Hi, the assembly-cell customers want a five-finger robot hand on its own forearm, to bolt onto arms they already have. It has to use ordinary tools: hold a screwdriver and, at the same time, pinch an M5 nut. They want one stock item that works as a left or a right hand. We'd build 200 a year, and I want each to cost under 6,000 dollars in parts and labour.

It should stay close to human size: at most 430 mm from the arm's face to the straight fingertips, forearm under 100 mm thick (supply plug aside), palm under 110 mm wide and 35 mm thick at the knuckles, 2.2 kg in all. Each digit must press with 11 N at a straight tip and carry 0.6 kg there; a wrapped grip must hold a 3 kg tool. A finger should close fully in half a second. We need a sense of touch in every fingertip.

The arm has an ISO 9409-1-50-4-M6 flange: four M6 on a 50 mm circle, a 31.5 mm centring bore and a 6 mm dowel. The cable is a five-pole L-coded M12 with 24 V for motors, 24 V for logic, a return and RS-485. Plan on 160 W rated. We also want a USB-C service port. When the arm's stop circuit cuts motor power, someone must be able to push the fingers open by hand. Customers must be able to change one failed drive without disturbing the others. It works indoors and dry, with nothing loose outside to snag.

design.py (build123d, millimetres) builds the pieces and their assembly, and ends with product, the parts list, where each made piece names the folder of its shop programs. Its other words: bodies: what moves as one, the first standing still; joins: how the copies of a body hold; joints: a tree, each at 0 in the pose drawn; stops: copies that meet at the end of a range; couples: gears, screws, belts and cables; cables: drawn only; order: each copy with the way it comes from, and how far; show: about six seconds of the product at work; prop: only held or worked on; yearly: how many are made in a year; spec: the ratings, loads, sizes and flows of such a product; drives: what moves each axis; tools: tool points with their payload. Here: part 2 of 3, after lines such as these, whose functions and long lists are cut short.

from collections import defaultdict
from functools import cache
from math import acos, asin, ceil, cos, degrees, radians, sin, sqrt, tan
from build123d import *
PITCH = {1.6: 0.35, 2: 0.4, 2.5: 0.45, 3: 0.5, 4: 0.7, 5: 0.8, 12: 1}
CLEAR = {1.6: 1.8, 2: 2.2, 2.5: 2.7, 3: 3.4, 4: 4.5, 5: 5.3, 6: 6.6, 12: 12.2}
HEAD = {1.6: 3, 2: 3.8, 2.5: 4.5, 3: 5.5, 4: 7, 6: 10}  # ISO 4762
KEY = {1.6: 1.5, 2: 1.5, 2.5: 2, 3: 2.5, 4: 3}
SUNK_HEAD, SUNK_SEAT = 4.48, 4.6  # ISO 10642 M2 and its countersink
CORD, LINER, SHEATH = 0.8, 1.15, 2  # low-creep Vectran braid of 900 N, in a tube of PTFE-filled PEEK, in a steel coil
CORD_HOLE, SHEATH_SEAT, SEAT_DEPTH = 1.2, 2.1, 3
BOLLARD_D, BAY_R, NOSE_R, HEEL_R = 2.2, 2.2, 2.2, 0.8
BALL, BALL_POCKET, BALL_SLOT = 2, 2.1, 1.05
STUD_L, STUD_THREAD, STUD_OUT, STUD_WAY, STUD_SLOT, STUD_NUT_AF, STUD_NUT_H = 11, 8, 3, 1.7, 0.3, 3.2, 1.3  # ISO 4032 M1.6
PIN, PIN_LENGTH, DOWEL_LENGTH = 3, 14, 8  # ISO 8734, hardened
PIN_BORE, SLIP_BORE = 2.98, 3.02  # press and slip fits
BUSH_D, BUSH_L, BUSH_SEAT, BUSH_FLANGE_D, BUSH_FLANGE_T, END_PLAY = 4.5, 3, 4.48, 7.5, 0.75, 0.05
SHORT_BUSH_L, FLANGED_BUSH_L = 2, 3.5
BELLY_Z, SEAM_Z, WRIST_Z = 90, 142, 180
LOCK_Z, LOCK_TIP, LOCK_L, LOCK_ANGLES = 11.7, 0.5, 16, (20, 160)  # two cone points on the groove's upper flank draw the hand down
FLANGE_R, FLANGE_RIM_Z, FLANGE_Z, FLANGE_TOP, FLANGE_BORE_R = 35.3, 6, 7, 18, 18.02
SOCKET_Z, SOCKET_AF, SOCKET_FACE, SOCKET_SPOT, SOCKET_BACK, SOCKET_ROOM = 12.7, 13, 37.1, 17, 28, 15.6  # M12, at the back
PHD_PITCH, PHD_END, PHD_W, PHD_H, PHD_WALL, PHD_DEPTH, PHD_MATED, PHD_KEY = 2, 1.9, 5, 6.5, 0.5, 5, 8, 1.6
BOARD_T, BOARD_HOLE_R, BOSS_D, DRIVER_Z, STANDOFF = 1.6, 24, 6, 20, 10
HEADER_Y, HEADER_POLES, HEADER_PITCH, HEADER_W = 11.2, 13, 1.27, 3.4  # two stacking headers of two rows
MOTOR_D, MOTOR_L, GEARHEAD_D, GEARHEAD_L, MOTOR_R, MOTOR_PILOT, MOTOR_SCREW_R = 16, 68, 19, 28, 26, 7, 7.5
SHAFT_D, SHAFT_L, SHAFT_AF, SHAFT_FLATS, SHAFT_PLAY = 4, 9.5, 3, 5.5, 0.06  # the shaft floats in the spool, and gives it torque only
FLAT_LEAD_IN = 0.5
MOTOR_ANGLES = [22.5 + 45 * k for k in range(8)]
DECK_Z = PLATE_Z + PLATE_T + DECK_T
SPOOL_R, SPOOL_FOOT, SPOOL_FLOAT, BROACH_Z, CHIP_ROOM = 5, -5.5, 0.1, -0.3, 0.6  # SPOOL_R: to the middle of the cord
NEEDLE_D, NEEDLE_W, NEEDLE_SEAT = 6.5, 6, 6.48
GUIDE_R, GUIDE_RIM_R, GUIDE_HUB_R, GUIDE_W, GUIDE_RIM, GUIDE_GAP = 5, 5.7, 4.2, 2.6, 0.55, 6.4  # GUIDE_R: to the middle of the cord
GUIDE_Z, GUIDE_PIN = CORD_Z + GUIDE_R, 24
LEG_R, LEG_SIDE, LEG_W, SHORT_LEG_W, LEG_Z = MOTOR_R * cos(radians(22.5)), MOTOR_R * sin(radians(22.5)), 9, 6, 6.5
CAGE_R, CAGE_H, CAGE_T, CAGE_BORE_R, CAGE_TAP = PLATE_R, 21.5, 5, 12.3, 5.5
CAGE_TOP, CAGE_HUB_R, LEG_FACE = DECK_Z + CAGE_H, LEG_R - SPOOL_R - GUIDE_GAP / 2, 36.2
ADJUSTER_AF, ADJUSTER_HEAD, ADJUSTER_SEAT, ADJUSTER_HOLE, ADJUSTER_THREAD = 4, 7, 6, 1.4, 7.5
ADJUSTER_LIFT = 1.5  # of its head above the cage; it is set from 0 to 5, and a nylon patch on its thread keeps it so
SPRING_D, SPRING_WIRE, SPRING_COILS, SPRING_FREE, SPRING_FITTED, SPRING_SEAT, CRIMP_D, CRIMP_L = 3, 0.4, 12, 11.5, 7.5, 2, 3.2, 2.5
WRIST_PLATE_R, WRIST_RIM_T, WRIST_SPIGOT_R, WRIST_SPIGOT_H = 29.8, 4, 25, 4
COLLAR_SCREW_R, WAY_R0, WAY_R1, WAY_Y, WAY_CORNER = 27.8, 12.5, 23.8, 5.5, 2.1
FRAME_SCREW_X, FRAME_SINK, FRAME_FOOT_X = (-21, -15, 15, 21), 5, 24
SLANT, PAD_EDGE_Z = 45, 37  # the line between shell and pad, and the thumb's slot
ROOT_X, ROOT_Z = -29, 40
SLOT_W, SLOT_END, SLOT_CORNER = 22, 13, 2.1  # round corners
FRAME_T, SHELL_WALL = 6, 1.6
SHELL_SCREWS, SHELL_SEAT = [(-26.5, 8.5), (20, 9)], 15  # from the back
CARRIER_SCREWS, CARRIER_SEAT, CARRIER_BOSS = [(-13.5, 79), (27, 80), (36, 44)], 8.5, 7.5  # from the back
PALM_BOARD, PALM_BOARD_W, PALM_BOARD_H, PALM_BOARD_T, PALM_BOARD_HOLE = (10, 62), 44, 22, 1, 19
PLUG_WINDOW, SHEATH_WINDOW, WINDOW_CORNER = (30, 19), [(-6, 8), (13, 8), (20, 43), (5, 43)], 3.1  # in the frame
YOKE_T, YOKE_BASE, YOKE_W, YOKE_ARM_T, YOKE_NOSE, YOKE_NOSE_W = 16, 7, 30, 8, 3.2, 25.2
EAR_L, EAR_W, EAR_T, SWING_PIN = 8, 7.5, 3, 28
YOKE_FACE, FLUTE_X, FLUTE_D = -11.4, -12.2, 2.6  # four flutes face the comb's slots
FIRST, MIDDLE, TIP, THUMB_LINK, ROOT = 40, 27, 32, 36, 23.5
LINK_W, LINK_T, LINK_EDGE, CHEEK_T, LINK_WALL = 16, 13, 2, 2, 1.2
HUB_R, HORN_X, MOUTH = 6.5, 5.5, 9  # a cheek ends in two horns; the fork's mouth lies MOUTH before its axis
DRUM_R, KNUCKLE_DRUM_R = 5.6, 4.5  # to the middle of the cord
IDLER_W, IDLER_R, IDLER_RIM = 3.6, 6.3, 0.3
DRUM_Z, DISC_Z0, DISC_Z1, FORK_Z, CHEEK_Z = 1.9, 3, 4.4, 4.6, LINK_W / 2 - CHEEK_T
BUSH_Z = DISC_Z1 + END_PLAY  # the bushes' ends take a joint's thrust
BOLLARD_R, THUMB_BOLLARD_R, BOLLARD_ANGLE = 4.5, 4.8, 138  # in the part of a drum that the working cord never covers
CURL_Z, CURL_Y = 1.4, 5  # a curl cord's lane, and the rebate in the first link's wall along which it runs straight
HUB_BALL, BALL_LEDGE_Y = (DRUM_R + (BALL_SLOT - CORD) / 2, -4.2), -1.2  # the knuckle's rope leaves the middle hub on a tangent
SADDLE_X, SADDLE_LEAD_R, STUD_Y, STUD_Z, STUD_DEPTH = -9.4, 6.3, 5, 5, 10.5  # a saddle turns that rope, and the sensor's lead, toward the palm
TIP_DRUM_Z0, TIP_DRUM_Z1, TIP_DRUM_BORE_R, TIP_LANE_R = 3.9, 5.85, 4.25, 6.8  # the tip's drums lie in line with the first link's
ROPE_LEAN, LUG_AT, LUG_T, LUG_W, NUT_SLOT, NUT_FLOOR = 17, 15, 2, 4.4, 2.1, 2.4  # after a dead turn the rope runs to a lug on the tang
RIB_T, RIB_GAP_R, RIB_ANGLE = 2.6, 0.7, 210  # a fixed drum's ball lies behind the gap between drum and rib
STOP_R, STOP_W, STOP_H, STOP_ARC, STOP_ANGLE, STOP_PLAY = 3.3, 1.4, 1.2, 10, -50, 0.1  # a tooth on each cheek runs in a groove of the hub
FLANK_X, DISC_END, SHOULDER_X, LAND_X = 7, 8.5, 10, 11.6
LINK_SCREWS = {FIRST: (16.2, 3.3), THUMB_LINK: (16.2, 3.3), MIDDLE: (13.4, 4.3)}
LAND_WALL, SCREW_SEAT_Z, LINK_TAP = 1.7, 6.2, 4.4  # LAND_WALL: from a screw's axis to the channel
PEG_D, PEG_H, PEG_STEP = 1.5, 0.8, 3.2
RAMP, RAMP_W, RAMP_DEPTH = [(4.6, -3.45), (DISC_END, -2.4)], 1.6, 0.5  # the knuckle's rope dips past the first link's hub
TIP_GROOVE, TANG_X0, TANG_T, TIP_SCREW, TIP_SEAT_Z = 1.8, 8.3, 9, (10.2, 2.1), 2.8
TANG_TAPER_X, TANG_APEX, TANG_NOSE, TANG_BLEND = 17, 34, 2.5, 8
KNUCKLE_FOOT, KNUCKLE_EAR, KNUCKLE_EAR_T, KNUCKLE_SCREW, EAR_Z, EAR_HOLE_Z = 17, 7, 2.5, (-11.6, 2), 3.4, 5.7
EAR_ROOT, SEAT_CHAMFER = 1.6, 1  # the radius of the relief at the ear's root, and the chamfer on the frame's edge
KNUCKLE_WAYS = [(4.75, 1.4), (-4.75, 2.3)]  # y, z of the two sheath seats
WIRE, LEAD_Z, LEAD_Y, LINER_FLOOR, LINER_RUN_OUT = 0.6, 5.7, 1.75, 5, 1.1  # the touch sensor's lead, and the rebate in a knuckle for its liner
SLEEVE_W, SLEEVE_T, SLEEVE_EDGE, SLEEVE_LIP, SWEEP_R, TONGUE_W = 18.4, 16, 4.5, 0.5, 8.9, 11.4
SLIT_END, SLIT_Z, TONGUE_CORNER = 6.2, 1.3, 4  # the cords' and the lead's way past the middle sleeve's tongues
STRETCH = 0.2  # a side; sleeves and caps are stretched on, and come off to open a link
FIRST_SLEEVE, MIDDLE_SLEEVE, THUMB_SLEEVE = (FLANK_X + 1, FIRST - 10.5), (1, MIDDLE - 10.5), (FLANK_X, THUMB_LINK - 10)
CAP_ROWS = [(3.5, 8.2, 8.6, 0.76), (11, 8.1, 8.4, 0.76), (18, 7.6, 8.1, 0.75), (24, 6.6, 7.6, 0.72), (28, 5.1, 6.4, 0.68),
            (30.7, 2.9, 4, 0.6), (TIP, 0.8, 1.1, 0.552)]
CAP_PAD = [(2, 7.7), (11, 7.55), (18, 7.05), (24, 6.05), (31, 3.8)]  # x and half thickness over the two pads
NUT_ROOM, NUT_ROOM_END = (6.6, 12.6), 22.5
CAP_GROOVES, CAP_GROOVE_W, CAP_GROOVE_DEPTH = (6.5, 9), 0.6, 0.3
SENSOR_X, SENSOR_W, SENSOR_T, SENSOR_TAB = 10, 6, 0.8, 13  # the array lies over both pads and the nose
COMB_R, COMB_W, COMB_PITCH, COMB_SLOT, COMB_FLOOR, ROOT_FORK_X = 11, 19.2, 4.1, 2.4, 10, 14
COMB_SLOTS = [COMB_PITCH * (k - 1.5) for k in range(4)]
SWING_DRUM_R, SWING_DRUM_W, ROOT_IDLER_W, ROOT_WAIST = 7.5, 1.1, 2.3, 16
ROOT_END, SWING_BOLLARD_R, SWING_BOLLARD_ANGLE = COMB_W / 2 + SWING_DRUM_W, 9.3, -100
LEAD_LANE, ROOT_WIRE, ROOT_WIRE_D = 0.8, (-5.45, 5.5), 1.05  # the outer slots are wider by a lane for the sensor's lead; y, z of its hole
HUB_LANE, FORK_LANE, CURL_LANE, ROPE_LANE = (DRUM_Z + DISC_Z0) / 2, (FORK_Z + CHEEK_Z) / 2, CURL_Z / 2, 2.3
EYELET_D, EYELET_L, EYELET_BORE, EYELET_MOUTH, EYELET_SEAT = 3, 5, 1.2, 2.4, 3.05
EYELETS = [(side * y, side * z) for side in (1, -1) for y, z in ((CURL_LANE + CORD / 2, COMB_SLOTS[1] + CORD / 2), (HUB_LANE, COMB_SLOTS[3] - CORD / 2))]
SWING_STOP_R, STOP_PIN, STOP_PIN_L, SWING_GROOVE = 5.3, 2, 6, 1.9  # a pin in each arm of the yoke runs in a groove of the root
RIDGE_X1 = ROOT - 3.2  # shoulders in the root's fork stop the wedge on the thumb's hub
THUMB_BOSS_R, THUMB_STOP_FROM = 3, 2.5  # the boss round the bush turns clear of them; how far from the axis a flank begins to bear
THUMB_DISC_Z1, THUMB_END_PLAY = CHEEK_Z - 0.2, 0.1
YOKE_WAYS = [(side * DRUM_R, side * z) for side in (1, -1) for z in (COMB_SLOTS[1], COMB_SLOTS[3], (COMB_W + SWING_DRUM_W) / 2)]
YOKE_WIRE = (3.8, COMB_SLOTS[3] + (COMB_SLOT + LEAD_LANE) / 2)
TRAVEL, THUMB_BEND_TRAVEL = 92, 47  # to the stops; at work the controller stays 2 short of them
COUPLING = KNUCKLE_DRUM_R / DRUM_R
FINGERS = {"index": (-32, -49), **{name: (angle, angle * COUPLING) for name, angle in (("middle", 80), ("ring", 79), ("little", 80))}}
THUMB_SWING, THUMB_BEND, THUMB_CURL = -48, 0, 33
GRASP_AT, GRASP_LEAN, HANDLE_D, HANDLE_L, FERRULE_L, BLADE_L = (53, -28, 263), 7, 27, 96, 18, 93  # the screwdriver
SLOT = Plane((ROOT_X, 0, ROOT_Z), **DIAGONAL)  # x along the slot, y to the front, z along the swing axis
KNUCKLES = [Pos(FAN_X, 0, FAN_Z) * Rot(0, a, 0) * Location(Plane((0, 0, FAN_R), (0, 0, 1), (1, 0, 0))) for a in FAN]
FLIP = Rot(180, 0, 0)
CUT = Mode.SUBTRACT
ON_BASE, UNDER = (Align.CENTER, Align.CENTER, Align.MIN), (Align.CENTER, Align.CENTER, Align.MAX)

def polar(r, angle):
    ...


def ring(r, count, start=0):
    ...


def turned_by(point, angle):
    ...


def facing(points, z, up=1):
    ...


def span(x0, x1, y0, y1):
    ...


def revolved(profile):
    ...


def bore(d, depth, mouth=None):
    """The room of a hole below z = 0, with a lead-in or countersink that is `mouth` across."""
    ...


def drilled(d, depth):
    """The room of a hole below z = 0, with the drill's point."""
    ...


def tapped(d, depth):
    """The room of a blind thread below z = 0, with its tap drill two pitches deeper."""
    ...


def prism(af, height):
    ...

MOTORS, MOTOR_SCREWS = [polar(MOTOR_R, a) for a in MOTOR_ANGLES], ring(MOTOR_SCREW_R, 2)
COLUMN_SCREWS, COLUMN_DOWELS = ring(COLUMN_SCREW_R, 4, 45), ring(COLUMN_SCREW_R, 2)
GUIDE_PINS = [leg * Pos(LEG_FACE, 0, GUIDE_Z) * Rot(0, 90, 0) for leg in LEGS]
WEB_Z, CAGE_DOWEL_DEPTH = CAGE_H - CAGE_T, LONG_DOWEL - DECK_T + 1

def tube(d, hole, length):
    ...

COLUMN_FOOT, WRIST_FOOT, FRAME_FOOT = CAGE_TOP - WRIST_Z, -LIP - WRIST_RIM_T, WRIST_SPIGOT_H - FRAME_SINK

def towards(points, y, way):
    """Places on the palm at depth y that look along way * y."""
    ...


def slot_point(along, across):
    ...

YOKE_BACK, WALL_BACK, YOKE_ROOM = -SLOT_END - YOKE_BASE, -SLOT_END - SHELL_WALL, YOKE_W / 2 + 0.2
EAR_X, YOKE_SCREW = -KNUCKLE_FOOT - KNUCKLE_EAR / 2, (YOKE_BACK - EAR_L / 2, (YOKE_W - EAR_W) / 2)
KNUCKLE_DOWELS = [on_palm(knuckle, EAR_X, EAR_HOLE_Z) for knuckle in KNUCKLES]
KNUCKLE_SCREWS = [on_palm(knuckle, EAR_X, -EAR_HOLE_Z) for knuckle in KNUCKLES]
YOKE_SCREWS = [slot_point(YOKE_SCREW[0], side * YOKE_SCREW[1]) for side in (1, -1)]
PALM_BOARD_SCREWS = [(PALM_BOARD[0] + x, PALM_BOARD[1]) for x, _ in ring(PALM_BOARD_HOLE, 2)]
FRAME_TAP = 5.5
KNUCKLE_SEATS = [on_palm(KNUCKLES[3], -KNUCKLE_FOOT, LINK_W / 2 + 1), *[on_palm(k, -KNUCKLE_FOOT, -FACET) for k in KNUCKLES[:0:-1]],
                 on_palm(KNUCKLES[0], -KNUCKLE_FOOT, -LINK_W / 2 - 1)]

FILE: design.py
def make_palm_frame():
    seats, shoulder = KNUCKLE_SEATS, WRIST_SPIGOT_H + 0.4
    band = (PAD_EDGE_Z - ROOT_X - ROOT_Z) * cos(radians(SLANT)) + 1
    with BuildPart() as frame:
        with BuildSketch(Plane.XZ):
            with BuildLine():
                FilletPolyline((-FRAME_FOOT_X, shoulder), (-30.5, shoulder), (-31.5, 12.5), slot_point(YOKE_BACK, -YOKE_W / 2), radius=2.5)
                FilletPolyline(slot_point(YOKE_BACK, -YOKE_W / 2), slot_point(YOKE_BACK, band), slot_point(32, band), seats[-1], radius=3.1)
                Polyline(seats)
                FilletPolyline(seats[0], (44, 50), (38, 28), (26.5, shoulder), (FRAME_FOOT_X, shoulder), radius=3)
                Polyline((FRAME_FOOT_X, shoulder), (FRAME_FOOT_X, FRAME_FOOT), (-FRAME_FOOT_X, FRAME_FOOT), (-FRAME_FOOT_X, shoulder))
            make_face()
            with Locations(PALM_BOARD):
                RectangleRounded(*PLUG_WINDOW, WINDOW_CORNER, mode=CUT)
            with BuildLine():
                FilletPolyline(SHEATH_WINDOW, radius=WINDOW_CORNER, close=True)
            make_face(mode=CUT)
        extrude(amount=FRAME_T / 2, both=True)
        chamfer([frame.edges().sort_by_distance((knuckle * Pos(-KNUCKLE_FOOT, side * FRAME_T / 2)).position)[0]
                 for knuckle in KNUCKLES for side in (1, -1)], SEAT_CHAMFER)
        for points, d in ((KNUCKLE_DOWELS, PIN_BORE), (KNUCKLE_SCREWS + YOKE_SCREWS, 2.5), (PALM_BOARD_SCREWS, 2),
                          (SHELL_SCREWS, CLEAR[3]), (CARRIER_SCREWS, CLEAR[2.5])):
            with Locations(towards(points, 0, 1)):
                Hole(d / 2)
        with Locations(facing([(x, 0) for x in FRAME_SCREW_X], FRAME_FOOT, -1)):
            add(tapped(3, FRAME_TAP), mode=CUT)
    return frame.part


def make_thumb_yoke():
    plan = Plane((0, 0, 0), (1, 0, 0), (0, -1, 0))
    arm = [(-SLOT_END, SLOT_W / 2), (YOKE_NOSE, SLOT_W / 2), (YOKE_NOSE, YOKE_NOSE_W / 2), (-1, YOKE_W / 2), (-SLOT_END, YOKE_W / 2)]
    with BuildPart() as yoke:
        with BuildSketch(plan):
            span(YOKE_BACK, -SLOT_END, -YOKE_W / 2, YOKE_W / 2)
            span(-SLOT_END, YOKE_FACE, -SLOT_W / 2, SLOT_W / 2)
            with Locations([(FLUTE_X, z) for z in COMB_SLOTS]):
                Circle(FLUTE_D / 2, mode=CUT)
        extrude(amount=YOKE_T / 2, both=True)
        with BuildSketch(plan):
            Polygon(*arm, align=None)
            mirror(about=Plane.XZ)
        extrude(amount=YOKE_ARM_T / 2, both=True)
        for side in (1, -1):  # an ear on each face of the frame
            with BuildSketch(plan.offset(side * FRAME_T / 2)):
                with Locations((YOKE_SCREW[0], side * YOKE_SCREW[1])):
                    Rectangle(EAR_L, EAR_W)
                    Circle(CLEAR[2.5] / 2, mode=CUT)
            extrude(amount=side * EAR_T)
        Hole(PIN_BORE / 2)
        with Locations((-SWING_STOP_R, 0)):
            Hole(STOP_PIN / 2 - 0.01)
        with Locations([Plane((YOKE_BACK, y, z), z_dir=(-1, 0, 0)) for y, z in YOKE_WAYS]):
            Cylinder(SHEATH_SEAT / 2, SEAT_DEPTH, align=UNDER, mode=CUT)
        with Locations([Plane((YOKE_BACK, y, z), z_dir=(-1, 0, 0)) for y, z in YOKE_WAYS + [YOKE_WIRE]]):
            Cylinder(CORD_HOLE / 2, YOKE_FACE - YOKE_BACK, align=UNDER, mode=CUT)
    return yoke.part


# ================================================================ digits
def cheek_outline(x0, axis):
    """From x0 to the horned end about the fork's axis."""
    half = LINK_T / 2
    with BuildSketch() as outline:
        with BuildLine():
            Polyline((axis + HORN_X, half), (x0, half), (x0, -half), (axis + HORN_X, -half))
            ThreePointArc((axis + HORN_X, -half), (axis + HUB_R, 0), (axis + HORN_X, half))
        make_face()
    return outline.sketch


def arc_slot(r, middle, half_angle, width):
    return SlotArc(Edge.make_circle(r, start_angle=middle - half_angle, end_angle=middle + half_angle), width)


GROOVE_W, SWING_GROOVE_W = STOP_W + 2 * STOP_PLAY, STOP_PIN + 2 * STOP_PLAY
GROOVE_ARC, SWING_GROOVE_ARC = STOP_ARC + TRAVEL - degrees(STOP_PLAY / STOP_R), TRAVEL - degrees(STOP_PLAY / SWING_STOP_R)


def stop_groove():
    with BuildPart() as groove:
        with BuildSketch(Plane.XY.offset(DISC_Z1)):
            arc_slot(STOP_R, STOP_ANGLE, GROOVE_ARC, GROOVE_W)
        extrude(amount=-STOP_H)
    return groove.part


def bay_corner(bollard, radius):
    """How far round the drum from the bollard a corner of its bay begins, if it has this radius."""
    centre, r = DRUM_R - CORD / 2 - radius, Vector(bollard).length
    return degrees(acos((centre**2 + r**2 - (radius + BAY_R) ** 2) / (2 * centre * r)))


def bayed_drum(bollard, sense):
    """A drum with a bay for the bollard. The cord comes counter-clockwise if sense is 1, and runs into the bay over its round nose."""
    drum_r, middle, rim, bay = DRUM_R - CORD / 2, sense * BOLLARD_ANGLE, [], []
    with BuildSketch() as drum:
        with BuildLine():
            for radius, way in ((NOSE_R, -sense), (HEEL_R, sense)):
                angle = middle + way * bay_corner(bollard, radius)
                rim.append(polar(drum_r, angle))
                bay.append((Vector(polar(drum_r - radius, angle)) * BAY_R + Vector(bollard) * radius) / (BAY_R + radius))
                TangentArc(rim[-1], bay[-1], tangent=polar(1, angle - way * 90))
            ThreePointArc(rim[0], polar(-drum_r, middle), rim[1])
            ThreePointArc(bay[0], Vector(bollard) - Vector(polar(BAY_R, middle)), bay[1])
        make_face()
        with Locations(bollard):
            Circle(BOLLARD_D / 2)
    return drum.sketch


def fixed_ball(axis):
    x, y = polar(DRUM_R + (RIB_GAP_R - CORD / 2) / 2, RIB_ANGLE)
    return axis + x, y, FORK_Z + BALL_POCKET / 2


def fork_half(x0, axis, drum_r):
    """Half a bar from x0 on, ending in a cheek; its fixed drum with the stop's tooth; and the room for its bush."""
    with BuildPart() as fork:
        with BuildSketch(Plane.YZ.offset(x0)):
            RectangleRounded(LINK_T, LINK_W, LINK_EDGE)
        extrude(amount=axis + HUB_R + 1 - x0)
        extrude(cheek_outline(x0, axis), LINK_W, mode=Mode.INTERSECT)
        with BuildSketch():
            span(axis - MOUTH, axis + LINK_T, -LINK_T, LINK_T)
        extrude(amount=CHEEK_Z, mode=CUT)
    with BuildPart() as drum:
        with BuildSketch(Plane((axis, 0, FORK_Z))):
            Circle(drum_r - CORD / 2)
        extrude(amount=CHEEK_Z - FORK_Z)
        with BuildSketch(Plane((axis, 0, FORK_Z))):
            arc_slot(STOP_R, STOP_ANGLE, STOP_ARC, STOP_W)
        extrude(amount=STOP_H, dir=(0, 0, -1))
    with BuildPart() as seat:
        with Locations(facing([(axis, 0)], FORK_Z, -1)):
            add(bore(BUSH_SEAT, BUSH_Z + BUSH_L - FORK_Z))
    return fork.part, drum.part, seat.part


def closure(screw, peg, seat_z, tap):
    """What is cut from a half so that it can be screwed to its twin, which is the same piece turned over."""
    with BuildPart() as holes:
        with Locations((*screw, seat_z)):
            Cylinder(HEAD[1.6] / 2 + 0.1, LINK_W, align=ON_BASE)
            Cylinder(CLEAR[1.6] / 2, seat_z, align=UNDER)
        with Locations(facing([(screw[0], -screw[1])], 0, -1)):
            add(tapped(1.6, tap))
        with Locations((peg[0], -peg[1])):
            Cylinder(PEG_D / 2 + 0.025, PEG_H + 0.3, align=ON_BASE)
    return holes.part


def link_peg(length):
    x, y = LINK_SCREWS[length]
    return x + PEG_STEP, y


def link_land(length):
    """The ends and the inner face of the thick stretch of wall that takes screw and peg."""
    x, y = LINK_SCREWS[length]
    return *((LAND_X, length - MOUTH) if length == MIDDLE else (x - 2.5, x + PEG_STEP + 2.5)), y - LAND_WALL


def hub_lane(length):
    """Where the lane of a hub's cord begins and ends, the way that the cord runs round, and its bollard."""
    z0, z1, sense = (0, CURL_Z, -1) if length == MIDDLE else (DRUM_Z, DISC_Z0, 1)
    return z0, z1, sense, polar(THUMB_BOLLARD_R if length == THUMB_LINK else BOLLARD_R, sense * BOLLARD_ANGLE)


THUMB_BUSH_Z = CHEEK_Z - THUMB_END_PLAY - BUSH_L


def link_half(length):
    """Half a hollow link: a hub about the origin, a fork `length` on. Its inside is."""
    half, inside, drum_r = LINK_T / 2, LINK_T / 2 - LINK_WALL, DRUM_R - CORD / 2
    drum_z, bay_z, sense, bollard = hub_lane(length)
    bar, drum, seat = fork_half(SHOULDER_X, length, KNUCKLE_DRUM_R if length == MIDDLE else DRUM_R)
    land0, land1, land_y = link_land(length)
    with BuildPart() as link:
        add(bar)
        with BuildSketch():
            span(FLANK_X, SHOULDER_X, -half, half)
        extrude(amount=DISC_Z1)
        with BuildSketch():
            span(0, length, -inside, inside)
            with Locations([((land0 + land1) / 2, side * (land_y + half)) for side in (1, -1)]):
                RectangleRounded(land1 - land0, LINK_T, 1 if length == MIDDLE else 2, mode=CUT)
        extrude(amount=CHEEK_Z, mode=CUT)
        add(drum)
        add(seat, mode=CUT)
        with BuildSketch(Plane.XY.offset(DISC_Z0)):
            Circle(HUB_R)
            span(0, DISC_END, -half, half)
        extrude(amount=DISC_Z1 - DISC_Z0)
        extrude(bayed_drum(bollard, sense).moved(Pos(0, 0, drum_z)), bay_z - drum_z, dir=(0, 0, 1))
        if length == MIDDLE:  # behind the curl cord's lane lie the drum of the knuckle's rope and the slotted ledge for its ball
            with BuildSketch(Plane.XY.offset(bay_z)):
                Circle(drum_r)
                span(0, drum_r, -half, 0)
                span(drum_r + BALL_SLOT, DISC_END, -half, BALL_LEDGE_Y)
                span(0, DISC_END, -half, HUB_BALL[1])
                with Locations(bollard):
                    Circle(BOLLARD_D / 2)
            extrude(amount=DISC_Z0 - bay_z)
            with Locations((*HUB_BALL, bay_z)):
                Cylinder(BALL_POCKET / 2, BALL_POCKET, align=ON_BASE, mode=CUT)
        else:
            x, y, _ = fixed_ball(length)
            with BuildSketch():
                span(FLANK_X, length - MOUTH, CURL_Y, half)
            extrude(amount=CURL_Z, mode=CUT)
            with BuildSketch(Plane.XY.offset(FORK_Z)):
                span(length - DRUM_R - RIB_T, x, y, 0)
                with Locations((length, 0)):
                    Circle(DRUM_R + RIB_GAP_R, mode=CUT)
            extrude(amount=CHEEK_Z - FORK_Z)
            with Locations((x, y, FORK_Z)):
                Cylinder(BALL_POCKET / 2, BALL_POCKET, align=ON_BASE, mode=CUT)
        if length == FIRST:
            with BuildSketch(Plane.XY.offset(DISC_Z1)):
                SlotArc(Edge.make_line(*RAMP), RAMP_W)
            extrude(amount=RAMP_DEPTH, dir=(0, 0, -1), mode=CUT)
        if length == THUMB_LINK:  # this hub holds its bushes, in a wedge whose flanks meet the root's shoulders
            with BuildSketch(Plane.XY.offset(DISC_Z1)):
                at_stop = [(-THUMB_BOSS_R, 0), (RIDGE_X1 - ROOT, THUMB_STOP_FROM), (RIDGE_X1 - ROOT, LINK_T)]
                flank = [turned_by(point, -THUMB_BEND_TRAVEL) for point in at_stop]
                Polygon(*flank[::-1], *[(x, -y) for x, y in flank], align=None)
                Circle(THUMB_BOSS_R)
                Circle(DRUM_R - CORD / 2, mode=Mode.INTERSECT)
            extrude(amount=THUMB_DISC_Z1 - DISC_Z1)
            with Locations((0, 0, THUMB_DISC_Z1)):
                add(bore(BUSH_SEAT, THUMB_DISC_Z1 - THUMB_BUSH_Z), mode=CUT)
            Hole(CLEAR[3] / 2)
        else:
            add(stop_groove(), mode=CUT)
            with Locations(facing([(0, 0)], drum_z, -1)):
                add(bore(SLIP_BORE, LINK_W), mode=CUT)
        with Locations(link_peg(length)):
            Cylinder(PEG_D / 2, PEG_H, align=UNDER)
        add(closure(LINK_SCREWS[length], link_peg(length), SCREW_SEAT_Z, LINK_TAP), mode=CUT)
    return link.part


def make_first_link_half():
    return link_half(FIRST)


def make_middle_link_half():
    return link_half(MIDDLE)


def make_thumb_link_half():
    return link_half(THUMB_LINK)


TIP_PEG = (TIP_SCREW[0] + 8, TIP_SCREW[1])


def tang_outline(grow=0):
    """A bar that tapers to a round nose."""
    with BuildSketch() as outline:
        Polygon((0, -TANG_T / 2), (TANG_TAPER_X, -TANG_T / 2), (TANG_APEX, 0), (TANG_TAPER_X, TANG_T / 2), (0, TANG_T / 2), align=None)
        fillet(outline.vertices().group_by(Axis.X)[1], TANG_BLEND)
        fillet(outline.vertices().group_by(Axis.X)[-1], TANG_NOSE)
        if grow:
            offset(amount=grow)
    return outline.sketch


TIP_STUD_Z = TIP_DRUM_Z0 + CORD / 2 + 0.05
ROPE_RUN = Rot(0, 0, ROPE_LEAN) * Pos(0, -DRUM_R)  # x along the rope, from where it leaves the tip's drum


def make_tip_half():
    with BuildPart() as tip:
        extrude(tang_outline(), DISC_Z1)
        Cylinder(HUB_R, DISC_Z1, align=ON_BASE)
        with BuildSketch():
            span(-LINK_T, TANG_X0, -LINK_T, LINK_T)
            Circle(DRUM_R - CORD / 2, mode=CUT)
        extrude(amount=TIP_GROOVE / 2, mode=CUT)
        with Locations((0, 0, TIP_DRUM_Z0)):  # the drum is a ring round the cheek's boss
            add(tube(2 * TIP_LANE_R, 2 * DRUM_R - CORD, DISC_Z1), mode=CUT)
            add(tube(2 * DRUM_R - CORD, 2 * TIP_DRUM_BORE_R, TIP_DRUM_Z1 - TIP_DRUM_Z0))
        with BuildSketch(Plane(ROPE_RUN).offset(DISC_Z1)):  # the lug, a slot for the spanner on each side of it, and the stud's bed
            span(LUG_AT, LUG_AT + LUG_T, -LUG_W / 2, LUG_W / 2)
        extrude(amount=TIP_DRUM_Z1 - DISC_Z1)
        with BuildSketch(Plane(ROPE_RUN).offset(NUT_FLOOR)):
            for start in (LUG_AT - NUT_SLOT, LUG_AT + LUG_T):
                span(start, start + NUT_SLOT, -LINK_T, LINK_T)
        extrude(amount=DISC_Z1, mode=CUT)
        with BuildSketch(Plane(ROPE_RUN).offset(TIP_STUD_Z - STUD_WAY / 2)):
            SlotArc(Edge.make_line((LUG_AT - STUD_L, 0), (TIP, 0)), STUD_WAY)
        extrude(amount=DISC_Z1, dir=(0, 0, 1), mode=CUT)
        add(stop_groove(), mode=CUT)
        with Locations(facing([(0, 0)], 0, -1)):
            add(bore(SLIP_BORE, LINK_W), mode=CUT)
        with Locations(TIP_PEG):
            Cylinder(PEG_D / 2, PEG_H, align=UNDER)
        add(closure(TIP_SCREW, TIP_PEG, TIP_SEAT_Z, DISC_Z1), mode=CUT)
    return tip.part


KNUCKLE_PEG = (KNUCKLE_SCREW[0] - PEG_STEP, KNUCKLE_SCREW[1])
EAR_RELIEF = (-KNUCKLE_FOOT, EAR_ROOT - FRAME_T / 2)
SADDLE, SADDLE_R, EAR_FACE = (SADDLE_X, STUD_Y - KNUCKLE_DRUM_R), KNUCKLE_DRUM_R - CORD / 2, FRAME_T / 2 + KNUCKLE_EAR_T

def make_knuckle_half():
    end, crest = -KNUCKLE_FOOT - KNUCKLE_EAR, SADDLE_X + SADDLE_R
    bar, drum, seat = fork_half(-KNUCKLE_FOOT, 0, KNUCKLE_DRUM_R)
    top, bottom = ((-MOUTH, SADDLE[1] + side * sqrt(r**2 - (r - crest - MOUTH) ** 2)) for side, r in ((1, SADDLE_R), (-1, SADDLE_LEAD_R)))
    with BuildPart() as knuckle:
        add(bar)
        add(drum)
        add(seat, mode=CUT)
        with BuildSketch(Plane.XY.offset(FORK_Z)):  # the saddle
            with BuildLine():
                RadiusArc(bottom, (crest, SADDLE[1]), -SADDLE_LEAD_R)
                RadiusArc((crest, SADDLE[1]), top, -SADDLE_R)
                Line(top, bottom)
            make_face()
        extrude(amount=CHEEK_Z - FORK_Z, dir=(0, 0, 1))
        with BuildSketch(Plane.XY.offset(EAR_Z)):  # the ear lies against the palm frame
            span(end, -KNUCKLE_FOOT, -EAR_FACE, -FRAME_T / 2)
        extrude(amount=LINK_W / 2 - EAR_Z)
        with Locations((*EAR_RELIEF, EAR_Z)):  # the corner is relieved into the foot, so that foot and ear both seat
            Cylinder(EAR_ROOT, LINK_W, align=ON_BASE, mode=CUT)
        with BuildSketch(Plane.YZ):
            RectangleRounded(LINK_T, LINK_W, LINK_EDGE)
        extrude(amount=end, both=True, mode=Mode.INTERSECT)
        with BuildSketch(Plane.XY.offset(LINER_FLOOR)):  # the lead's liner is glued into this rebate
            with Locations((end, -EAR_FACE)):
                RectangleRounded(LINER_RUN_OUT - MOUTH - end, LINK_T, LINER_RUN_OUT, align=(Align.MIN, Align.MAX))
        extrude(amount=LINK_W, mode=CUT)
        with Locations(Plane((EAR_X, 0, EAR_HOLE_Z), z_dir=(0, 1, 0))):
            Hole(SLIP_BORE / 2)
        for ways, d, depth in ((KNUCKLE_WAYS, SHEATH_SEAT, SEAT_DEPTH), (KNUCKLE_WAYS, CORD_HOLE, KNUCKLE_FOOT - MOUTH),
                               ([(STUD_Y, STUD_Z)], STUD_WAY, STUD_DEPTH)):
            with Locations([Plane((-KNUCKLE_FOOT, y, z), z_dir=(-1, 0, 0)) for y, z in ways]):
                Cylinder(d / 2, depth, align=UNDER, mode=CUT)
        with Locations(KNUCKLE_PEG):
            Cylinder(PEG_D / 2, PEG_H, align=UNDER)
        add(closure(KNUCKLE_SCREW, KNUCKLE_PEG, SCREW_SEAT_Z, LINK_TAP), mode=CUT)
    return knuckle.part


SWING_BUSH_Z = SLOT_W / 2 - END_PLAY - BUSH_FLANGE_T  # under its flange
SWING_BOLLARD = polar(SWING_BOLLARD_R, SWING_BOLLARD_ANGLE)
COMB_CUTS = [(z - COMB_SLOT / 2 - LEAD_LANE * (k == 0), z + COMB_SLOT / 2 + LEAD_LANE * (k == 3)) for k, z in enumerate(COMB_SLOTS)]


def make_thumb_root():
    """A comb of five fins about the swing axis (z), which runs out in a fork for the thumb's first link."""
    side_view = Plane((0, 0, 0), (1, 0, 0), (0, -1, 0))
    with BuildPart() as root:
        with BuildSketch(side_view):
            with BuildLine():
                FilletPolyline((0, COMB_W / 2), (COMB_R + 1, COMB_W / 2), (ROOT_WAIST, LINK_T / 2), (ROOT, LINK_T / 2), radius=4)
                mirror(about=Plane.XZ)
                ThreePointArc((ROOT, LINK_T / 2), (ROOT + HUB_R, 0), (ROOT, -LINK_T / 2))
                Line((0, COMB_W / 2), (0, -COMB_W / 2))
            make_face()
        extrude(amount=LINK_W / 2, both=True)
        Cylinder(COMB_R, COMB_W)
        Cylinder(SWING_DRUM_R - CORD / 2, 2 * ROOT_END)
        with BuildSketch():
            with Locations((ROOT_FORK_X + ROOT / 2, 0)):
                RectangleRounded(ROOT, 2 * FORK_Z, 2.1)
            span(RIDGE_X1, 2 * ROOT, -CHEEK_Z, CHEEK_Z)
        extrude(amount=ROOT_END, both=True, mode=CUT)
        with BuildSketch(side_view):
            for z0, z1 in COMB_CUTS:
                span(-2 * COMB_R, COMB_FLOOR, z0, z1)
        extrude(amount=2 * COMB_R, both=True, mode=CUT)
        for end in (Location(), FLIP):  # one bore holds both flanged bushes in line
            with Locations(end * Pos(0, 0, SWING_BUSH_Z)):
                add(bore(BUSH_SEAT, ROOT_END), mode=CUT)
                Cylinder(BUSH_FLANGE_D / 2 + 0.05, BUSH_FLANGE_T, align=ON_BASE, mode=CUT)
            with Locations(end * Pos(*SWING_BOLLARD, COMB_W / 2)):
                Cylinder(BOLLARD_D / 2, SWING_DRUM_W, align=ON_BASE)
            with BuildSketch(Plane(end).offset(ROOT_END - SWING_GROOVE / 2)):
                arc_slot(SWING_STOP_R, 180, SWING_GROOVE_ARC, SWING_GROOVE_W)
            extrude(amount=SWING_GROOVE / 2, both=True, mode=CUT)
        for ways, d in ((EYELETS, EYELET_SEAT), ([ROOT_WIRE], ROOT_WIRE_D)):
            with Locations([Plane((RIDGE_X1, y, z), z_dir=(1, 0, 0)) for y, z in ways]):
                add(drilled(d, RIDGE_X1 - COMB_FLOOR), mode=CUT)
        with Locations(Plane((ROOT, 0, 0), z_dir=(0, 1, 0))):
            Hole(PIN_BORE / 2)
    return root.part


# Width, radius to the middle of the cord, radius and thickness of the rims, the bearing's seat, and the width over the hub
KNUCKLE_IDLER, ROOT_IDLER = ((width, DRUM_R, IDLER_R, IDLER_RIM, BUSH_SEAT, width) for width in (IDLER_W, ROOT_IDLER_W))
GUIDE_PULLEY = (GUIDE_W, GUIDE_R, GUIDE_RIM_R, GUIDE_RIM, NEEDLE_SEAT, NEEDLE_W)


def pulley(width, cord_r, rim_r, rim, seat, hub):
    with BuildPart() as wheel:
        Cylinder(rim_r, width)
        Cylinder(GUIDE_HUB_R, hub)
        with BuildSketch():
            Circle(rim_r + 1)
            Circle(cord_r - CORD / 2, mode=CUT)
        extrude(amount=width / 2 - rim, both=True, mode=CUT)
        with Locations((0, 0, hub / 2)):
            add(bore(seat, hub), mode=CUT)
    return wheel.part


def make_knuckle_idler():
    return pulley(*KNUCKLE_IDLER)


def make_root_idler():
    return pulley(*ROOT_IDLER)


def make_guide_pulley():
    return pulley(*GUIDE_PULLEY)


def fork_sweep():
    """The room that a fork's cheeks sweep beside the next link."""
    with BuildPart() as room:
        for side in (1, -1):
            with BuildSketch(Plane.XY.offset(side * TONGUE_W / 2)):
                Circle(SWEEP_R)
                span(-LINK_T, FLANK_X, -LINK_T, LINK_T)
            extrude(amount=side * LINK_W / 2)
    return room.part


def link_section(x):
    with BuildSketch(Plane.YZ.offset(x)) as section:
        RectangleRounded(LINK_T - 2 * STRETCH, LINK_W - 2 * STRETCH, LINK_EDGE - STRETCH)
    return section.sketch


def sleeve_room():
    with BuildPart() as room:
        add(fork_sweep())
        with BuildSketch(Plane.YZ):
            span(0, LINK_T, -SLIT_Z, DISC_Z0)
            span(-LINK_T, 0, -DISC_Z0, SLIT_Z)
        extrude(amount=SLIT_END)
        with BuildSketch(Plane.YZ):  # the tongues' corners pass the ropes' anchors and the sensor's lead
            span(-LINK_T, LINK_T, BUSH_Z, LINK_W)
            span(-LINK_T, LINK_T, -LINK_W, -BUSH_Z)
        extrude(amount=TONGUE_CORNER)
    return room.part


def sleeve_body(x0, x1):
    with BuildPart() as body:
        with BuildSketch(Plane.YZ.offset(x0)):
            RectangleRounded(SLEEVE_T, SLEEVE_W, SLEEVE_EDGE)
        extrude(amount=x1 - x0)
        fillet(body.edges().group_by(Axis.X)[-1], SLEEVE_LIP)
    return body.part


def sleeve(x0, x1):
    with BuildPart() as grip:
        add(sleeve_body(x0, x1))
        extrude(link_section(x0), x1 - x0, mode=CUT)
        add(sleeve_room(), mode=CUT)
    return grip.part


def make_first_sleeve():
    return sleeve(*FIRST_SLEEVE)


def make_middle_sleeve():
    return sleeve(*MIDDLE_SLEEVE)


def make_thumb_sleeve():
    return sleeve(*THUMB_SLEEVE)


def beyond_pads(depth):
    """What lies outside a cap's two pads, from `depth` under them."""
    with BuildSketch() as outside:
        with BuildLine():
            pad = Spline([(x, y - depth) for x, y in CAP_PAD])
            Polyline(pad @ 1, (CAP_PAD[-1][0], LINK_T), (CAP_PAD[0][0], LINK_T), pad @ 0)
        make_face()
        mirror(about=Plane.XZ)
    return outside.sketch


@cache
def cap_body():
    """Each face is a pad that is flat across, with a U-shaped edge; two fine grooves cross it near its base."""
    with BuildPart() as body:
        for x, thick, wide, full in CAP_ROWS:
            with BuildSketch(Plane.YZ.offset(x)):
                with BuildLine():
                    for y, z in ((thick, wide), (-thick, wide), (-thick, -wide), (thick, -wide)):
                        Bezier((y, 0), (y, full * z), (full * y, z), (0, z))
                make_face()
        loft()
        extrude(beyond_pads(0), LINK_W, both=True, mode=CUT)
        with BuildSketch():
            with Locations([(x, 0) for x in CAP_GROOVES]):
                Rectangle(CAP_GROOVE_W, 2 * LINK_T)
            add(beyond_pads(CAP_GROOVE_DEPTH), mode=Mode.INTERSECT)
        extrude(amount=LINK_W, both=True, mode=CUT)
    return body.part


def cap_room():
    """The room in a tip cap for hub, tang, the ropes and their nuts, the touch sensor and its lead."""
    with BuildPart() as room:
        extrude(tang_outline(-STRETCH), DISC_Z1 - STRETCH, both=True)
        extrude(tang_outline(SENSOR_T), SENSOR_W / 2, both=True)
        Cylinder(TIP_LANE_R + 0.5, TONGUE_W + 1)
        with BuildSketch(Plane.YZ):
            span(LEAD_Y - WIRE, TANG_T / 2 + SENSOR_T, 0, CHEEK_Z)
        extrude(amount=SENSOR_TAB + 1)
        with BuildSketch(Plane.YZ):
            span(-TANG_T / 2, 0, 0, FORK_LANE)
            span(0, TANG_T / 2, -FORK_LANE, 0)
        extrude(amount=SENSOR_X)
        with BuildSketch(Plane.YZ):
            RectangleRounded(*NUT_ROOM, 1)
        extrude(amount=NUT_ROOM_END)
        add(fork_sweep())
    return room.part


def make_tip_cap():
    with BuildPart() as cap:
        add(cap_body())
        add(cap_room(), mode=CUT)
    return cap.part


# ================================================================ bought parts
def socket_room(key, depth, top):
    with BuildPart() as room:
        with BuildSketch(Plane.XY.offset(top)):
            RegularPolygon(key / 2, 6, major_radius=False)
        extrude(amount=-depth)
    return room.part


def shank(d, length):
    end = 0.6 * PITCH[d]
    return [(d / 2, end - length), (d / 2 - end, -length), (0, -length)]


def make_cap_screw(d, length):
    head = HEAD[d] / 2
    return revolved([(0, d), (head - d / 10, d), (head, 0.9 * d), (head, 0), (d / 2, 0), *shank(d, length)]) - socket_room(KEY[d], 0.55 * d, d)


def make_sunk_screw(length):
    return revolved([(0, 0), (SUNK_HEAD / 2, 0), (1, 1 - SUNK_HEAD / 2), *shank(2, length)]) - socket_room(1.3, 0.85, 0)


def make_lock_screw():
    return revolved([(0, 0), (LOCK_TIP, 0), (5 / 2, 5 / 2 - LOCK_TIP), (5 / 2, LOCK_L), (0, LOCK_L)]) - socket_room(2.5, 3, LOCK_L)


def make_nut(af, height, d):
    with BuildPart() as nut:
        add(prism(af, height))
        Hole(d / 2)
    return nut.part


def make_pin(length, d=PIN):
    r = d / 2
    return revolved([(0, 0), (r - 0.3, 0), (r, 0.3), (r, length - 0.3), (r - 0.3, length), (0, length)])


def make_bush(length=BUSH_L):
    return tube(BUSH_D, SLIP_BORE + 0.02, length)


def make_flanged_bush():
    return make_bush(FLANGED_BUSH_L).moved(Pos(0, 0, BUSH_FLANGE_T - FLANGED_BUSH_L)) + tube(BUSH_FLANGE_D, SLIP_BORE + 0.02, BUSH_FLANGE_T)


def make_ball():
    return Sphere(BALL / 2)


def make_rope_stud():
    with BuildPart() as terminal:
        add(revolved([(0, 0), (1.6 / 2, 0), *shank(1.6, STUD_L)]))
        with Locations((0, 0, -STUD_L)):  # a blade holds it by this slot while its nut is turned
            Box(STUD_SLOT, STUD_NUT_AF, 2 * STUD_SLOT, align=ON_BASE, mode=CUT)
    return terminal.part


def make_eyelet():
    with BuildPart() as eyelet:
        with BuildSketch(Plane.XZ):
            with BuildLine():
                Polyline((EYELET_MOUTH / 2, 0), (EYELET_D / 2, 0), (EYELET_D / 2, EYELET_L), (EYELET_MOUTH / 2, EYELET_L))
                ThreePointArc((EYELET_MOUTH / 2, EYELET_L), (EYELET_BORE / 2, EYELET_L / 2), (EYELET_MOUTH / 2, 0))
            make_face()
        revolve()
    return eyelet.part


def make_inner_ring(sizes):
    hole, _, width, ring_d, _ = sizes
    return tube(ring_d, hole, width)


def make_outer_ring(sizes):
    _, outside, width, ring_d, relief = sizes
    r, rim, shield = outside / 2, relief / 2, ring_d / 2 + 0.05
    return revolved([(shield, 0.3), (rim, 0.3), (rim, 0), (r, 0), (r, width), (rim, width), (rim, width - 0.3), (shield, width - 0.3)])


def make_gearmotor():
    r, head, can = MOTOR_D / 2, GEARHEAD_D / 2, -GEARHEAD_L
    with BuildPart() as motor:
        add(revolved([(0, -MOTOR_L), (r - 0.5, -MOTOR_L), (r, 0.5 - MOTOR_L), (r, can), (head - 0.5, can), (head, can + 0.5), (head, 0),
                      (MOTOR_PILOT / 2, 0), (MOTOR_PILOT / 2, 1.5), (SHAFT_D / 2 + 0.05, 1.5), (SHAFT_D / 2 + 0.05, -6), (0, -6)]))
        with Locations(MOTOR_SCREWS):
            Hole(2 / 2, 5)
    return motor.part


def make_gearmotor_shaft():
    flat, root = SHAFT_AF / 2, SHAFT_L - SHAFT_FLATS
    with BuildPart() as shaft:
        add(revolved([(0, -5.9), (SHAFT_D / 2, -5.9), (SHAFT_D / 2, SHAFT_L - 0.3), (SHAFT_D / 2 - 0.3, SHAFT_L), (0, SHAFT_L)]))
        with BuildSketch(Plane.XZ):
            Polygon((flat, root), (SHAFT_D, root), (SHAFT_D, SHAFT_L), (flat - FLAT_LEAD_IN, SHAFT_L), (flat, SHAFT_L - FLAT_LEAD_IN), align=None)
            mirror(about=Plane.YZ)
        extrude(amount=SHAFT_D, both=True, mode=CUT)
    return shaft.part


def phd_outline(poles, inset=0):
    """A socket's outline, or `inset` within it that of its plug, whose key stands in a gap of the wall."""
    with BuildSketch() as outline:
        Rectangle(poles / 2 * PHD_PITCH + PHD_END - 2 * inset, PHD_W - 2 * inset)
        span(inset - PHD_KEY, PHD_KEY - inset, 0, PHD_W / 2)
    return outline.sketch


def make_board_socket(poles):
    with BuildPart() as socket:
        extrude(phd_outline(poles), PHD_H)
        extrude(phd_outline(poles, PHD_WALL).moved(Pos(0, 0, PHD_H)), -PHD_DEPTH, mode=CUT)
    return socket.part


def make_plug(poles):
    with BuildPart() as plug:
        extrude(phd_outline(poles).moved(Pos(0, 0, PHD_H)), PHD_MATED - PHD_H)
        extrude(phd_outline(poles, PHD_WALL).moved(Pos(0, 0, PHD_H)), -PHD_DEPTH)
    return plug.part


SOCKET_SEAT, SOCKET_L = sqrt((FLANGE_R + 0.1) ** 2 - SOCKET_AF**2 / 3), 14.5  # its hexagon's corners lie on the shell's bore


def make_base_socket():
    with BuildPart() as socket:
        add(prism(SOCKET_AF, -2.5))
        Cylinder(11 / 2, SOCKET_SEAT - SOCKET_BACK, align=UNDER)
        Cylinder(12 / 2, SOCKET_L, align=ON_BASE)
        with Locations((0, 0, SOCKET_L)):
            Hole(9.8 / 2, 9)
        with Locations(facing(ring(2.9, 5, 90), SOCKET_L - 9)):
            Cylinder(1.5 / 2, 6, align=ON_BASE)
    return socket.part


def make_standoff():
    with BuildPart() as standoff:
        add(make_nut(5, STANDOFF, 2.5))
        add(revolved([(0, STANDOFF - 6), (2.5 / 2, STANDOFF - 6), *shank(2.5, 6)]))
    return standoff.part


def make_stacking_header():
    with BuildPart() as header:
        Box(HEADER_POLES * HEADER_PITCH, HEADER_W, 4.5, align=ON_BASE)
        with GridLocations(HEADER_PITCH, HEADER_PITCH, HEADER_POLES, 2):
            Box(0.4, 0.4, STANDOFF, align=ON_BASE)
        with Locations((0, 0, STANDOFF)):
            Box(HEADER_POLES * HEADER_PITCH, HEADER_W, 2.5, align=UNDER)
    return header.part


def make_insert():
    return revolved([(2.5 / 2, 0), (3.5 / 2, 0), (3.5 / 2, -5), (2.5 / 2, -5)])


def make_touch_sensor():
    with BuildPart() as sensor:
        with BuildSketch():
            add(tang_outline(SENSOR_T))
            add(tang_outline(), mode=CUT)
            split(bisect_by=Plane.YZ.offset(SENSOR_X))
        extrude(amount=SENSOR_W / 2, both=True)
    return sensor.part


def make_screwdriver_handle():
    r = HANDLE_D / 2
    with BuildPart() as handle:
        with BuildSketch(Plane.XZ):
            with BuildLine():
                Polyline((0, 0), (0, HANDLE_L), (r - 6, HANDLE_L))
                Spline((r - 6, HANDLE_L), (r - 2.6, HANDLE_L - 3), (r - 3.4, HANDLE_L - 11), (r - 1.8, HANDLE_L - 18), (r, HANDLE_L - 25), tangents=((1, -0.3), (0, -1)))
                Line((r, HANDLE_L - 25), (r, 10))
                Spline((r, 10), (r - 3, 2.5), (0, 0), tangents=((0, -1), (-1, 0)))
            make_face()
        revolve()
        with BuildSketch(Plane.XY.offset(3)):
            with PolarLocations(r + 1, 6, 8):
                Circle(1.8)
        extrude(amount=HANDLE_L - 27, mode=CUT)
    return handle.part


def make_screwdriver_blade():
    end = FERRULE_L + BLADE_L
    return revolved([(0, 0), (7, 0), (5.3, FERRULE_L - 4), (5.8, FERRULE_L - 3.5), (5.8, FERRULE_L - 1), (2.1, FERRULE_L), (2.1, end - 9), (0.4, end), (0, end)])


# ================================================================ where the copies stand, and how they go together
places, bodies = defaultdict(list), defaultdict(list)
joins, joints, stops, couples, drives, cables, tools, order = ([] for _ in range(8))
WORLD, PALM = Location(), Pos(0, 0, WRIST_Z)
X, Y, Z = (1, 0, 0), (0, 1, 0), (0, 0, 1)


def copy(piece, place, body="frame"):
    places[piece].append(Location(place))
    bodies[body].append(name := f"{piece}-{len(places[piece])}")
    return name


def copies(piece, spots, body="frame", frame=WORLD):
    return [copy(piece, frame * Location(spot), body) for spot in spots]


def join(kind, ones, other):
    joins.extend([one, other, kind] for one in ([ones] if isinstance(ones, str) else ones))


def spot(frame, point=(0, 0, 0)):
    return [round(v, 3) for v in (frame * Pos(*point)).position]


def heading(frame, way, sign=1):
    return [round(sign * v, 5) for v in ((frame * Pos(*way)).position - frame.position).normalized()]


def put(names, frame=WORLD, way=Z, sign=1, travel=30):
    return {"put": [names] if isinstance(names, str) else names, "from": heading(frame, way, sign), "travel": travel}


def group(name, first, *steps):
    """Builds these pieces aside, and gives the name that they then go by."""
    order.append({"group": name, "steps": [{"put": [first]}, *steps]})
    return f"@{name}"


def hinge(name, on, moves, frame, angle=None, travel=TRAVEL, meeting=None):
    joints.append({"name": name, "type": "hinge", "on": on, "moves": moves, "at": spot(frame), "axis": heading(frame, Z)})
    if angle is not None:
        joints[-1]["range"] = [round(-travel - angle, 1), round(travel - angle, 1)]
        stops.extend({"joint": name, "at": end, "between": list(meeting)} for end in joints[-1]["range"])


def bearing(size, frame, z, turning):
    return [copy(f"{size} inner ring", frame * Pos(0, 0, z), turning), copy(f"{size} outer ring", frame * Pos(0, 0, z))]


def closed(piece, frame, body, screw, seat_z, length, steps, bushes=(), balls=(), studs=()):
    """Two halves, each with its bushes and rope ends, closed from both sides and screwed together. A bush: its place, and the way it comes from."""
    sides, halves = (frame, frame * FLIP), []
    for k, side in enumerate(sides):
        halves.append(half := copy(piece, side, body))
        fitted = [studs[k]] if studs else []
        for at, sign in bushes:
            join("press", bush := copy("Bush", side * Pos(*at), body), half)
            fitted.append(put(bush, side, sign=sign, travel=8))
        fitted += [put(copy("Rope ball", side * Pos(*at), body), side, sign=-1, travel=8) for at in balls]
        steps.append(put(group(half, half, *fitted), side))
    steps += [put(copy(f"Screw M1.6x{length}", side * Pos(*screw, seat_z), body), side, travel=14) for side in sides]
    return halves


def pinned(frame, body, steps):
    """The pin slides into its hub, and is shut in by the cheeks that close over it."""
    steps.append(put(copy("Joint pin", frame * Pos(0, 0, -PIN_LENGTH / 2), body), frame, travel=16))


def bushed(wheel, bush, length, frame, body="frame"):
    """A pulley with its bearing pressed in."""
    join("press", bush := copy(bush, frame * Pos(0, 0, -length / 2), body), wheel := copy(wheel, frame, body))
    return group(wheel, wheel, put(bush, frame, travel=8))


def rope_stud(frame, body, end, nuts):
    """A rope's stud along the frame's x axis, up to `end`, and the steps that run its nuts on."""
    along_x = Rot(0, 90, 0) * Rot(0, 0, 30)
    return (copy("Rope stud", frame * Pos(end - STUD_L, 0, 0) * along_x * FLIP, body),
            [put(copy("Rope nut", frame * Pos(x, 0, 0) * along_x, body), frame, X, travel=STUD_L) for x in nuts])


def digit(name, base, lengths, angles, base_body):
    """Three links, built from the tip; gives their frames, bodies, holder and steps. The ropes are tensioned once the links are shut."""
    frames, frame, steps = [], base, []
    for length, angle in zip(lengths, angles):
        frames.append(frame := frame * Rot(0, 0, angle))
        frame = frame * Pos(length, 0, 0)
    first, middle, tip = links = [f"{name} {link}" for link in ("first link", "middle link", "tip")]
    halves = {tip: closed("Tip half", frames[2], tip, TIP_SCREW, TIP_SEAT_Z, 6, steps)}
    for side in (frames[2], frames[2] * FLIP):
        terminal, nuts = rope_stud(side * ROPE_RUN * Pos(0, 0, TIP_STUD_Z), tip, LUG_AT + LUG_T + STUD_OUT, (LUG_AT - STUD_NUT_H, LUG_AT + LUG_T))
        steps.append(put(group(terminal, terminal, *nuts), side, travel=8))
    pinned(frames[2], tip, steps)
    coupled = name in ONE_DRIVE
    balls = {middle: coupled * [(*HUB_BALL, CURL_Z + BALL_POCKET / 2)], first: [fixed_ball(lengths[0])]}
    for link, frame, length, kind in ((middle, frames[1], MIDDLE, "Middle"), (first, frames[0], lengths[0], "Thumb" if name == "thumb" else "First")):
        bushes = [((length, 0, BUSH_Z), -1)] + (kind == "Thumb") * [((0, 0, THUMB_BUSH_Z), 1)]
        halves[link] = closed(f"{kind} link half", frame, link, LINK_SCREWS[length], SCREW_SEAT_Z, 10, steps, bushes, balls[link])
        join("press", halves[link], grip := copy(f"{kind} sleeve", frame, link))
        steps.append(put(grip, frame, X, -1, 40))
        if link == middle:
            pinned(frame, link, steps)
    sensor, cap = copy("Touch sensor", frames[2], tip), copy("Tip cap", frames[2], tip)
    join("press", halves[tip], cap)
    steps += [put(sensor, frames[2], X, travel=22), put(cap, frames[2], X)]
    steps.append(put(bushed("Knuckle idler", "Bush", BUSH_L, frames[0], first), frames[0], X, -1, 15))
    if name == "thumb":
        holders = [copy("Thumb root", swung, base_body)]
    else:
        pinned(frames[0], first, steps)
        outwards = [side * Pos(0, STUD_Y, STUD_Z) * Rot(0, 0, 180) for side in coupled * (base, base * FLIP)]
        ends = [rope_stud(outward, base_body, KNUCKLE_FOOT + STUD_OUT + 1, [KNUCKLE_FOOT]) for outward in outwards]
        holders = closed("Knuckle half", base, base_body, KNUCKLE_SCREW, SCREW_SEAT_Z, 10, steps, [((0, 0, BUSH_Z), -1)],
                         studs=[put(terminal, base, X) for terminal, _ in ends])
        steps += [nut for _, nuts in ends for nut in nuts]
    knuckle, inner, end = (f"{name} {joint}" for joint in (("bend", "knuckle", "end joint") if name == "thumb" else ("knuckle", "middle joint", "end joint")))
    hinge(knuckle, base_body, first, frames[0], angles[0], THUMB_BEND_TRAVEL if name == "thumb" else TRAVEL, (halves[first][0], holders[0]))
    hinge(inner, first, middle, frames[1], angles[1], meeting=(halves[middle][0], halves[first][0]))
    hinge(end, middle, tip, frames[2], angles[2], meeting=(halves[tip][0], halves[middle][0]))
    couples.append({"follows": end, "drive": inner, "ratio": 1, "cable": True})
    tools.append({"on": cap, "at": spot(frames[2], (TIP, 0, 0)), "payload_kg": 0.6})
    return dict(base=base, frames=frames, bodies=[base_body, *links], lengths=lengths, angles=angles, holder=holders[0], steps=steps, cap=cap)


# The channels in the order of MOTOR_ANGLES; each motor stands where its sheaths run straightest: they bend 135 degrees at most, at R16 or more.
# For each: the front sheath's adjuster (1 is the outer one), and the points of the front and the back sheath in wrist and palm
SHEATH_RUNS = {
    "thumb bend": (1, [(13.5, 17, -6), (10.5, 11, 3), (-1, -4, 21)], [(8, 16.5, -14.5), (3.5, 15.5, -3.5), (0, 14.5, 2.5)]),
    "thumb swing": (1, [(5, 12, 5.5), (5.5, 8, 10), (2, -3, 23)], [(-10, 10, 0.5), (-13, 8, 6.5), (-16.5, 6.5, 12)]),
    "ring knuckle": (1, [(-6, 9.5, 8), (1.5, 4, 20.5), (11.5, -5.5, 48.5)], [(-11.5, 11, 7), (-6.5, 11, 25), (-1, 9.5, 41)]),
    "little knuckle": (1, [(-15.5, -9.5, 1.5), (11, -8.5, 41.5), (25.5, -6.5, 62.5)], [(-13.5, -7.5, 1), (6.5, -3.5, 26), (17.5, 4, 41)]),
    "middle knuckle": (1, [(-11.5, -18, -4), (-5, -10.5, 32), (-4.5, -9, 43.5)], [(-8, -14.5, -0.5), (-1.5, -2, 17), (2, 7.5, 30)]),
    "index middle joint": (1, [(4, -19.5, -0.5), (0.5, -13.5, 26.5), (-3.5, -11.5, 41)], [(10, -7, 16.5), (8, 0.5, 26.5), (-20, 4.5, 62)]),
    "thumb knuckle": (-1, [(12, -11.5, -5.5), (8.5, -12, 2), (-1, -9.5, 12.5)], [(19, -14, -9), (13, -9, 2.5), (-5, 5, 19.5)]),
    "index knuckle": (-1, [(12.5, 7.5, 3), (0, -5, 36.5), (-5, -5.5, 44)], [(12, 12, 4.5), (-2, 13.5, 39.5), (-18.5, 8, 62)])}
CHANNELS = list(SHEATH_RUNS)
ONE_DRIVE = ("middle", "ring", "little")

# Wrist and palm frame
wrist_plate, palm_frame = copy("Wrist plate", PALM), copy("Palm frame", PALM)
palm_board = PALM * Location(towards([PALM_BOARD], -FRAME_T / 2 - PALM_BOARD_T, 1)[0])
order += [{"put": [wrist_plate]}, put(copy("Collar", WORLD), travel=60),
          put(copies("Sunk screw M2x6", facing(ring(COLLAR_SCREW_R, 4, 45), WRIST_Z - 0.06))), put(palm_frame),
          put(copies("Screw M3x10", facing([(x, 0) for x in FRAME_SCREW_X], WRIST_FOOT, -1), frame=PALM), sign=-1, travel=50),
          put(copy("Palm board", palm_board), way=Y, sign=-1),
          put(copies("Screw M2x5", towards(PALM_BOARD_SCREWS, -FRAME_T / 2 - PALM_BOARD_T, -1), frame=PALM), way=Y, sign=-1)]

# Thumb
slot = PALM * Location(SLOT)
swung = slot * Rot(0, 0, THUMB_SWING)
yoke, stop_pins = copy("Thumb yoke", slot), [side * Pos(-SWING_STOP_R, 0, YOKE_W / 2 - STOP_PIN_L) for side in (slot, slot * FLIP)]
stop_pins = copies("Stop pin", stop_pins)
hinge("thumb swing", "frame", "thumb root", swung, THUMB_SWING, meeting=("Thumb root-1", stop_pins[0]))
thumb = digit("thumb", swung * Pos(ROOT, 0, 0) * Rot(90, 0, 0), (THUMB_LINK, MIDDLE, TIP), (THUMB_BEND, THUMB_CURL, THUMB_CURL), "thumb root")
steps, root = thumb["steps"], thumb["holder"]
bend_pin = copy("Thumb pin", thumb["base"] * Pos(0, 0, -LINK_W / 2), "thumb root")
swing_pin = copy("Swing pin", slot * Pos(0, 0, -SWING_PIN / 2))
swing_bushes = copies("Flanged bush", [end * Pos(0, 0, SWING_BUSH_Z) for end in (WORLD, FLIP)], "thumb root", swung)
eyelets = copies("Eyelet", [Plane((COMB_FLOOR, y, z), z_dir=X) for y, z in EYELETS], "thumb root", swung)
join("glue", eyelets, root)
join("press", [bend_pin, *swing_bushes], root)
join("press", [swing_pin, *stop_pins], yoke)
fitted = [*[put(bush, swung, sign=sign, travel=8) for bush, sign in zip(swing_bushes, (1, -1))], put(eyelets, swung, X, travel=22)]
steps += [put(group("root", root, *fitted), swung, X, -1, 40), put(bend_pin, thumb["base"], travel=20),
          *[put(bushed("Root idler", "Short bush", SHORT_BUSH_L, swung * Pos(0, 0, z), "thumb root"), swung, X, -1, 20) for z in COMB_SLOTS],
          put(yoke, slot, X, -1), put(swing_pin, slot, sign=-1, travel=32), *[put(pin, slot, sign=sign, travel=10) for pin, sign in zip(stop_pins, (1, -1))]]
order += [{"group": "thumb", "steps": steps}, put("@thumb", slot, X, travel=70)]
for at, way in zip(YOKE_SCREWS, (1, -1)):
    order.append(put(copies("Screw M2.5x8", towards([at], way * (FRAME_T / 2 + EAR_T), way), frame=PALM), way=Y, sign=way))

# Fingers
digits = {"thumb": thumb}
for (name, (knuckle_angle, curl)), seat in zip(FINGERS.items(), KNUCKLES):
    digits[name] = finger = digit(name, PALM * seat, (FIRST, MIDDLE, TIP), (knuckle_angle, curl, curl), "frame")
    order += [{"group": name, "steps": finger["steps"]}, put(f"@{name}", finger["base"], X, travel=80)]
    if name in ONE_DRIVE:
        couples.append({"follows": f"{name} middle joint", "drive": f"{name} knuckle", "ratio": round(COUPLING, 4), "cable": True})
dowels = copies("Dowel", towards(KNUCKLE_DOWELS, EAR_FACE, -1), frame=PALM)
join("press", dowels, palm_frame)

order += [put(dowels, way=Y), put(copies("Screw M2.5x8", towards(KNUCKLE_SCREWS, -EAR_FACE, -1), frame=PALM), way=Y, sign=-1)]

# The cage. The sheaths hang out of the collar, and the cords are threaded through adjusters and pulleys before it goes up to the column.
cage, SHEATH_Z = copy("Spool cage", Pos(0, 0, DECK_Z)), CAGE_TOP + ADJUSTER_LIFT + ADJUSTER_HEAD
CRIMP_Z = SHEATH_Z - SPRING_SEAT + SPRING_FITTED
column_dowels = copies("Dowel", facing(COLUMN_DOWELS, CAGE_TOP - CAGE_T))
stations = {name: Rot(0, 0, a) * Pos(MOTOR_R, 0, DECK_Z) for name, a in zip(CHANNELS, MOTOR_ANGLES)}
uppers = [bearing("Upper", station, WEB_Z, f"{name} spool") for name, station in stations.items()]
join("press", column_dowels + [outer for _, outer in uppers], cage)
steps = [put(column_dowels), *[put(rings, sign=-1) for rings in uppers]]
for face in GUIDE_PINS:
    leg = Pos(0, 0, DECK_Z) * face
    for side in (1, -1):
        steps.append(put(bushed("Guide pulley", "Needle bearing", NEEDLE_W, leg * Pos(0, 0, LEG_R + side * SPOOL_R - LEG_FACE)), sign=-1))
    join("press", pin := copy("Guide pin", leg * Pos(0, 0, -GUIDE_PIN)), cage)
    steps.append(put(pin, leg, travel=28))
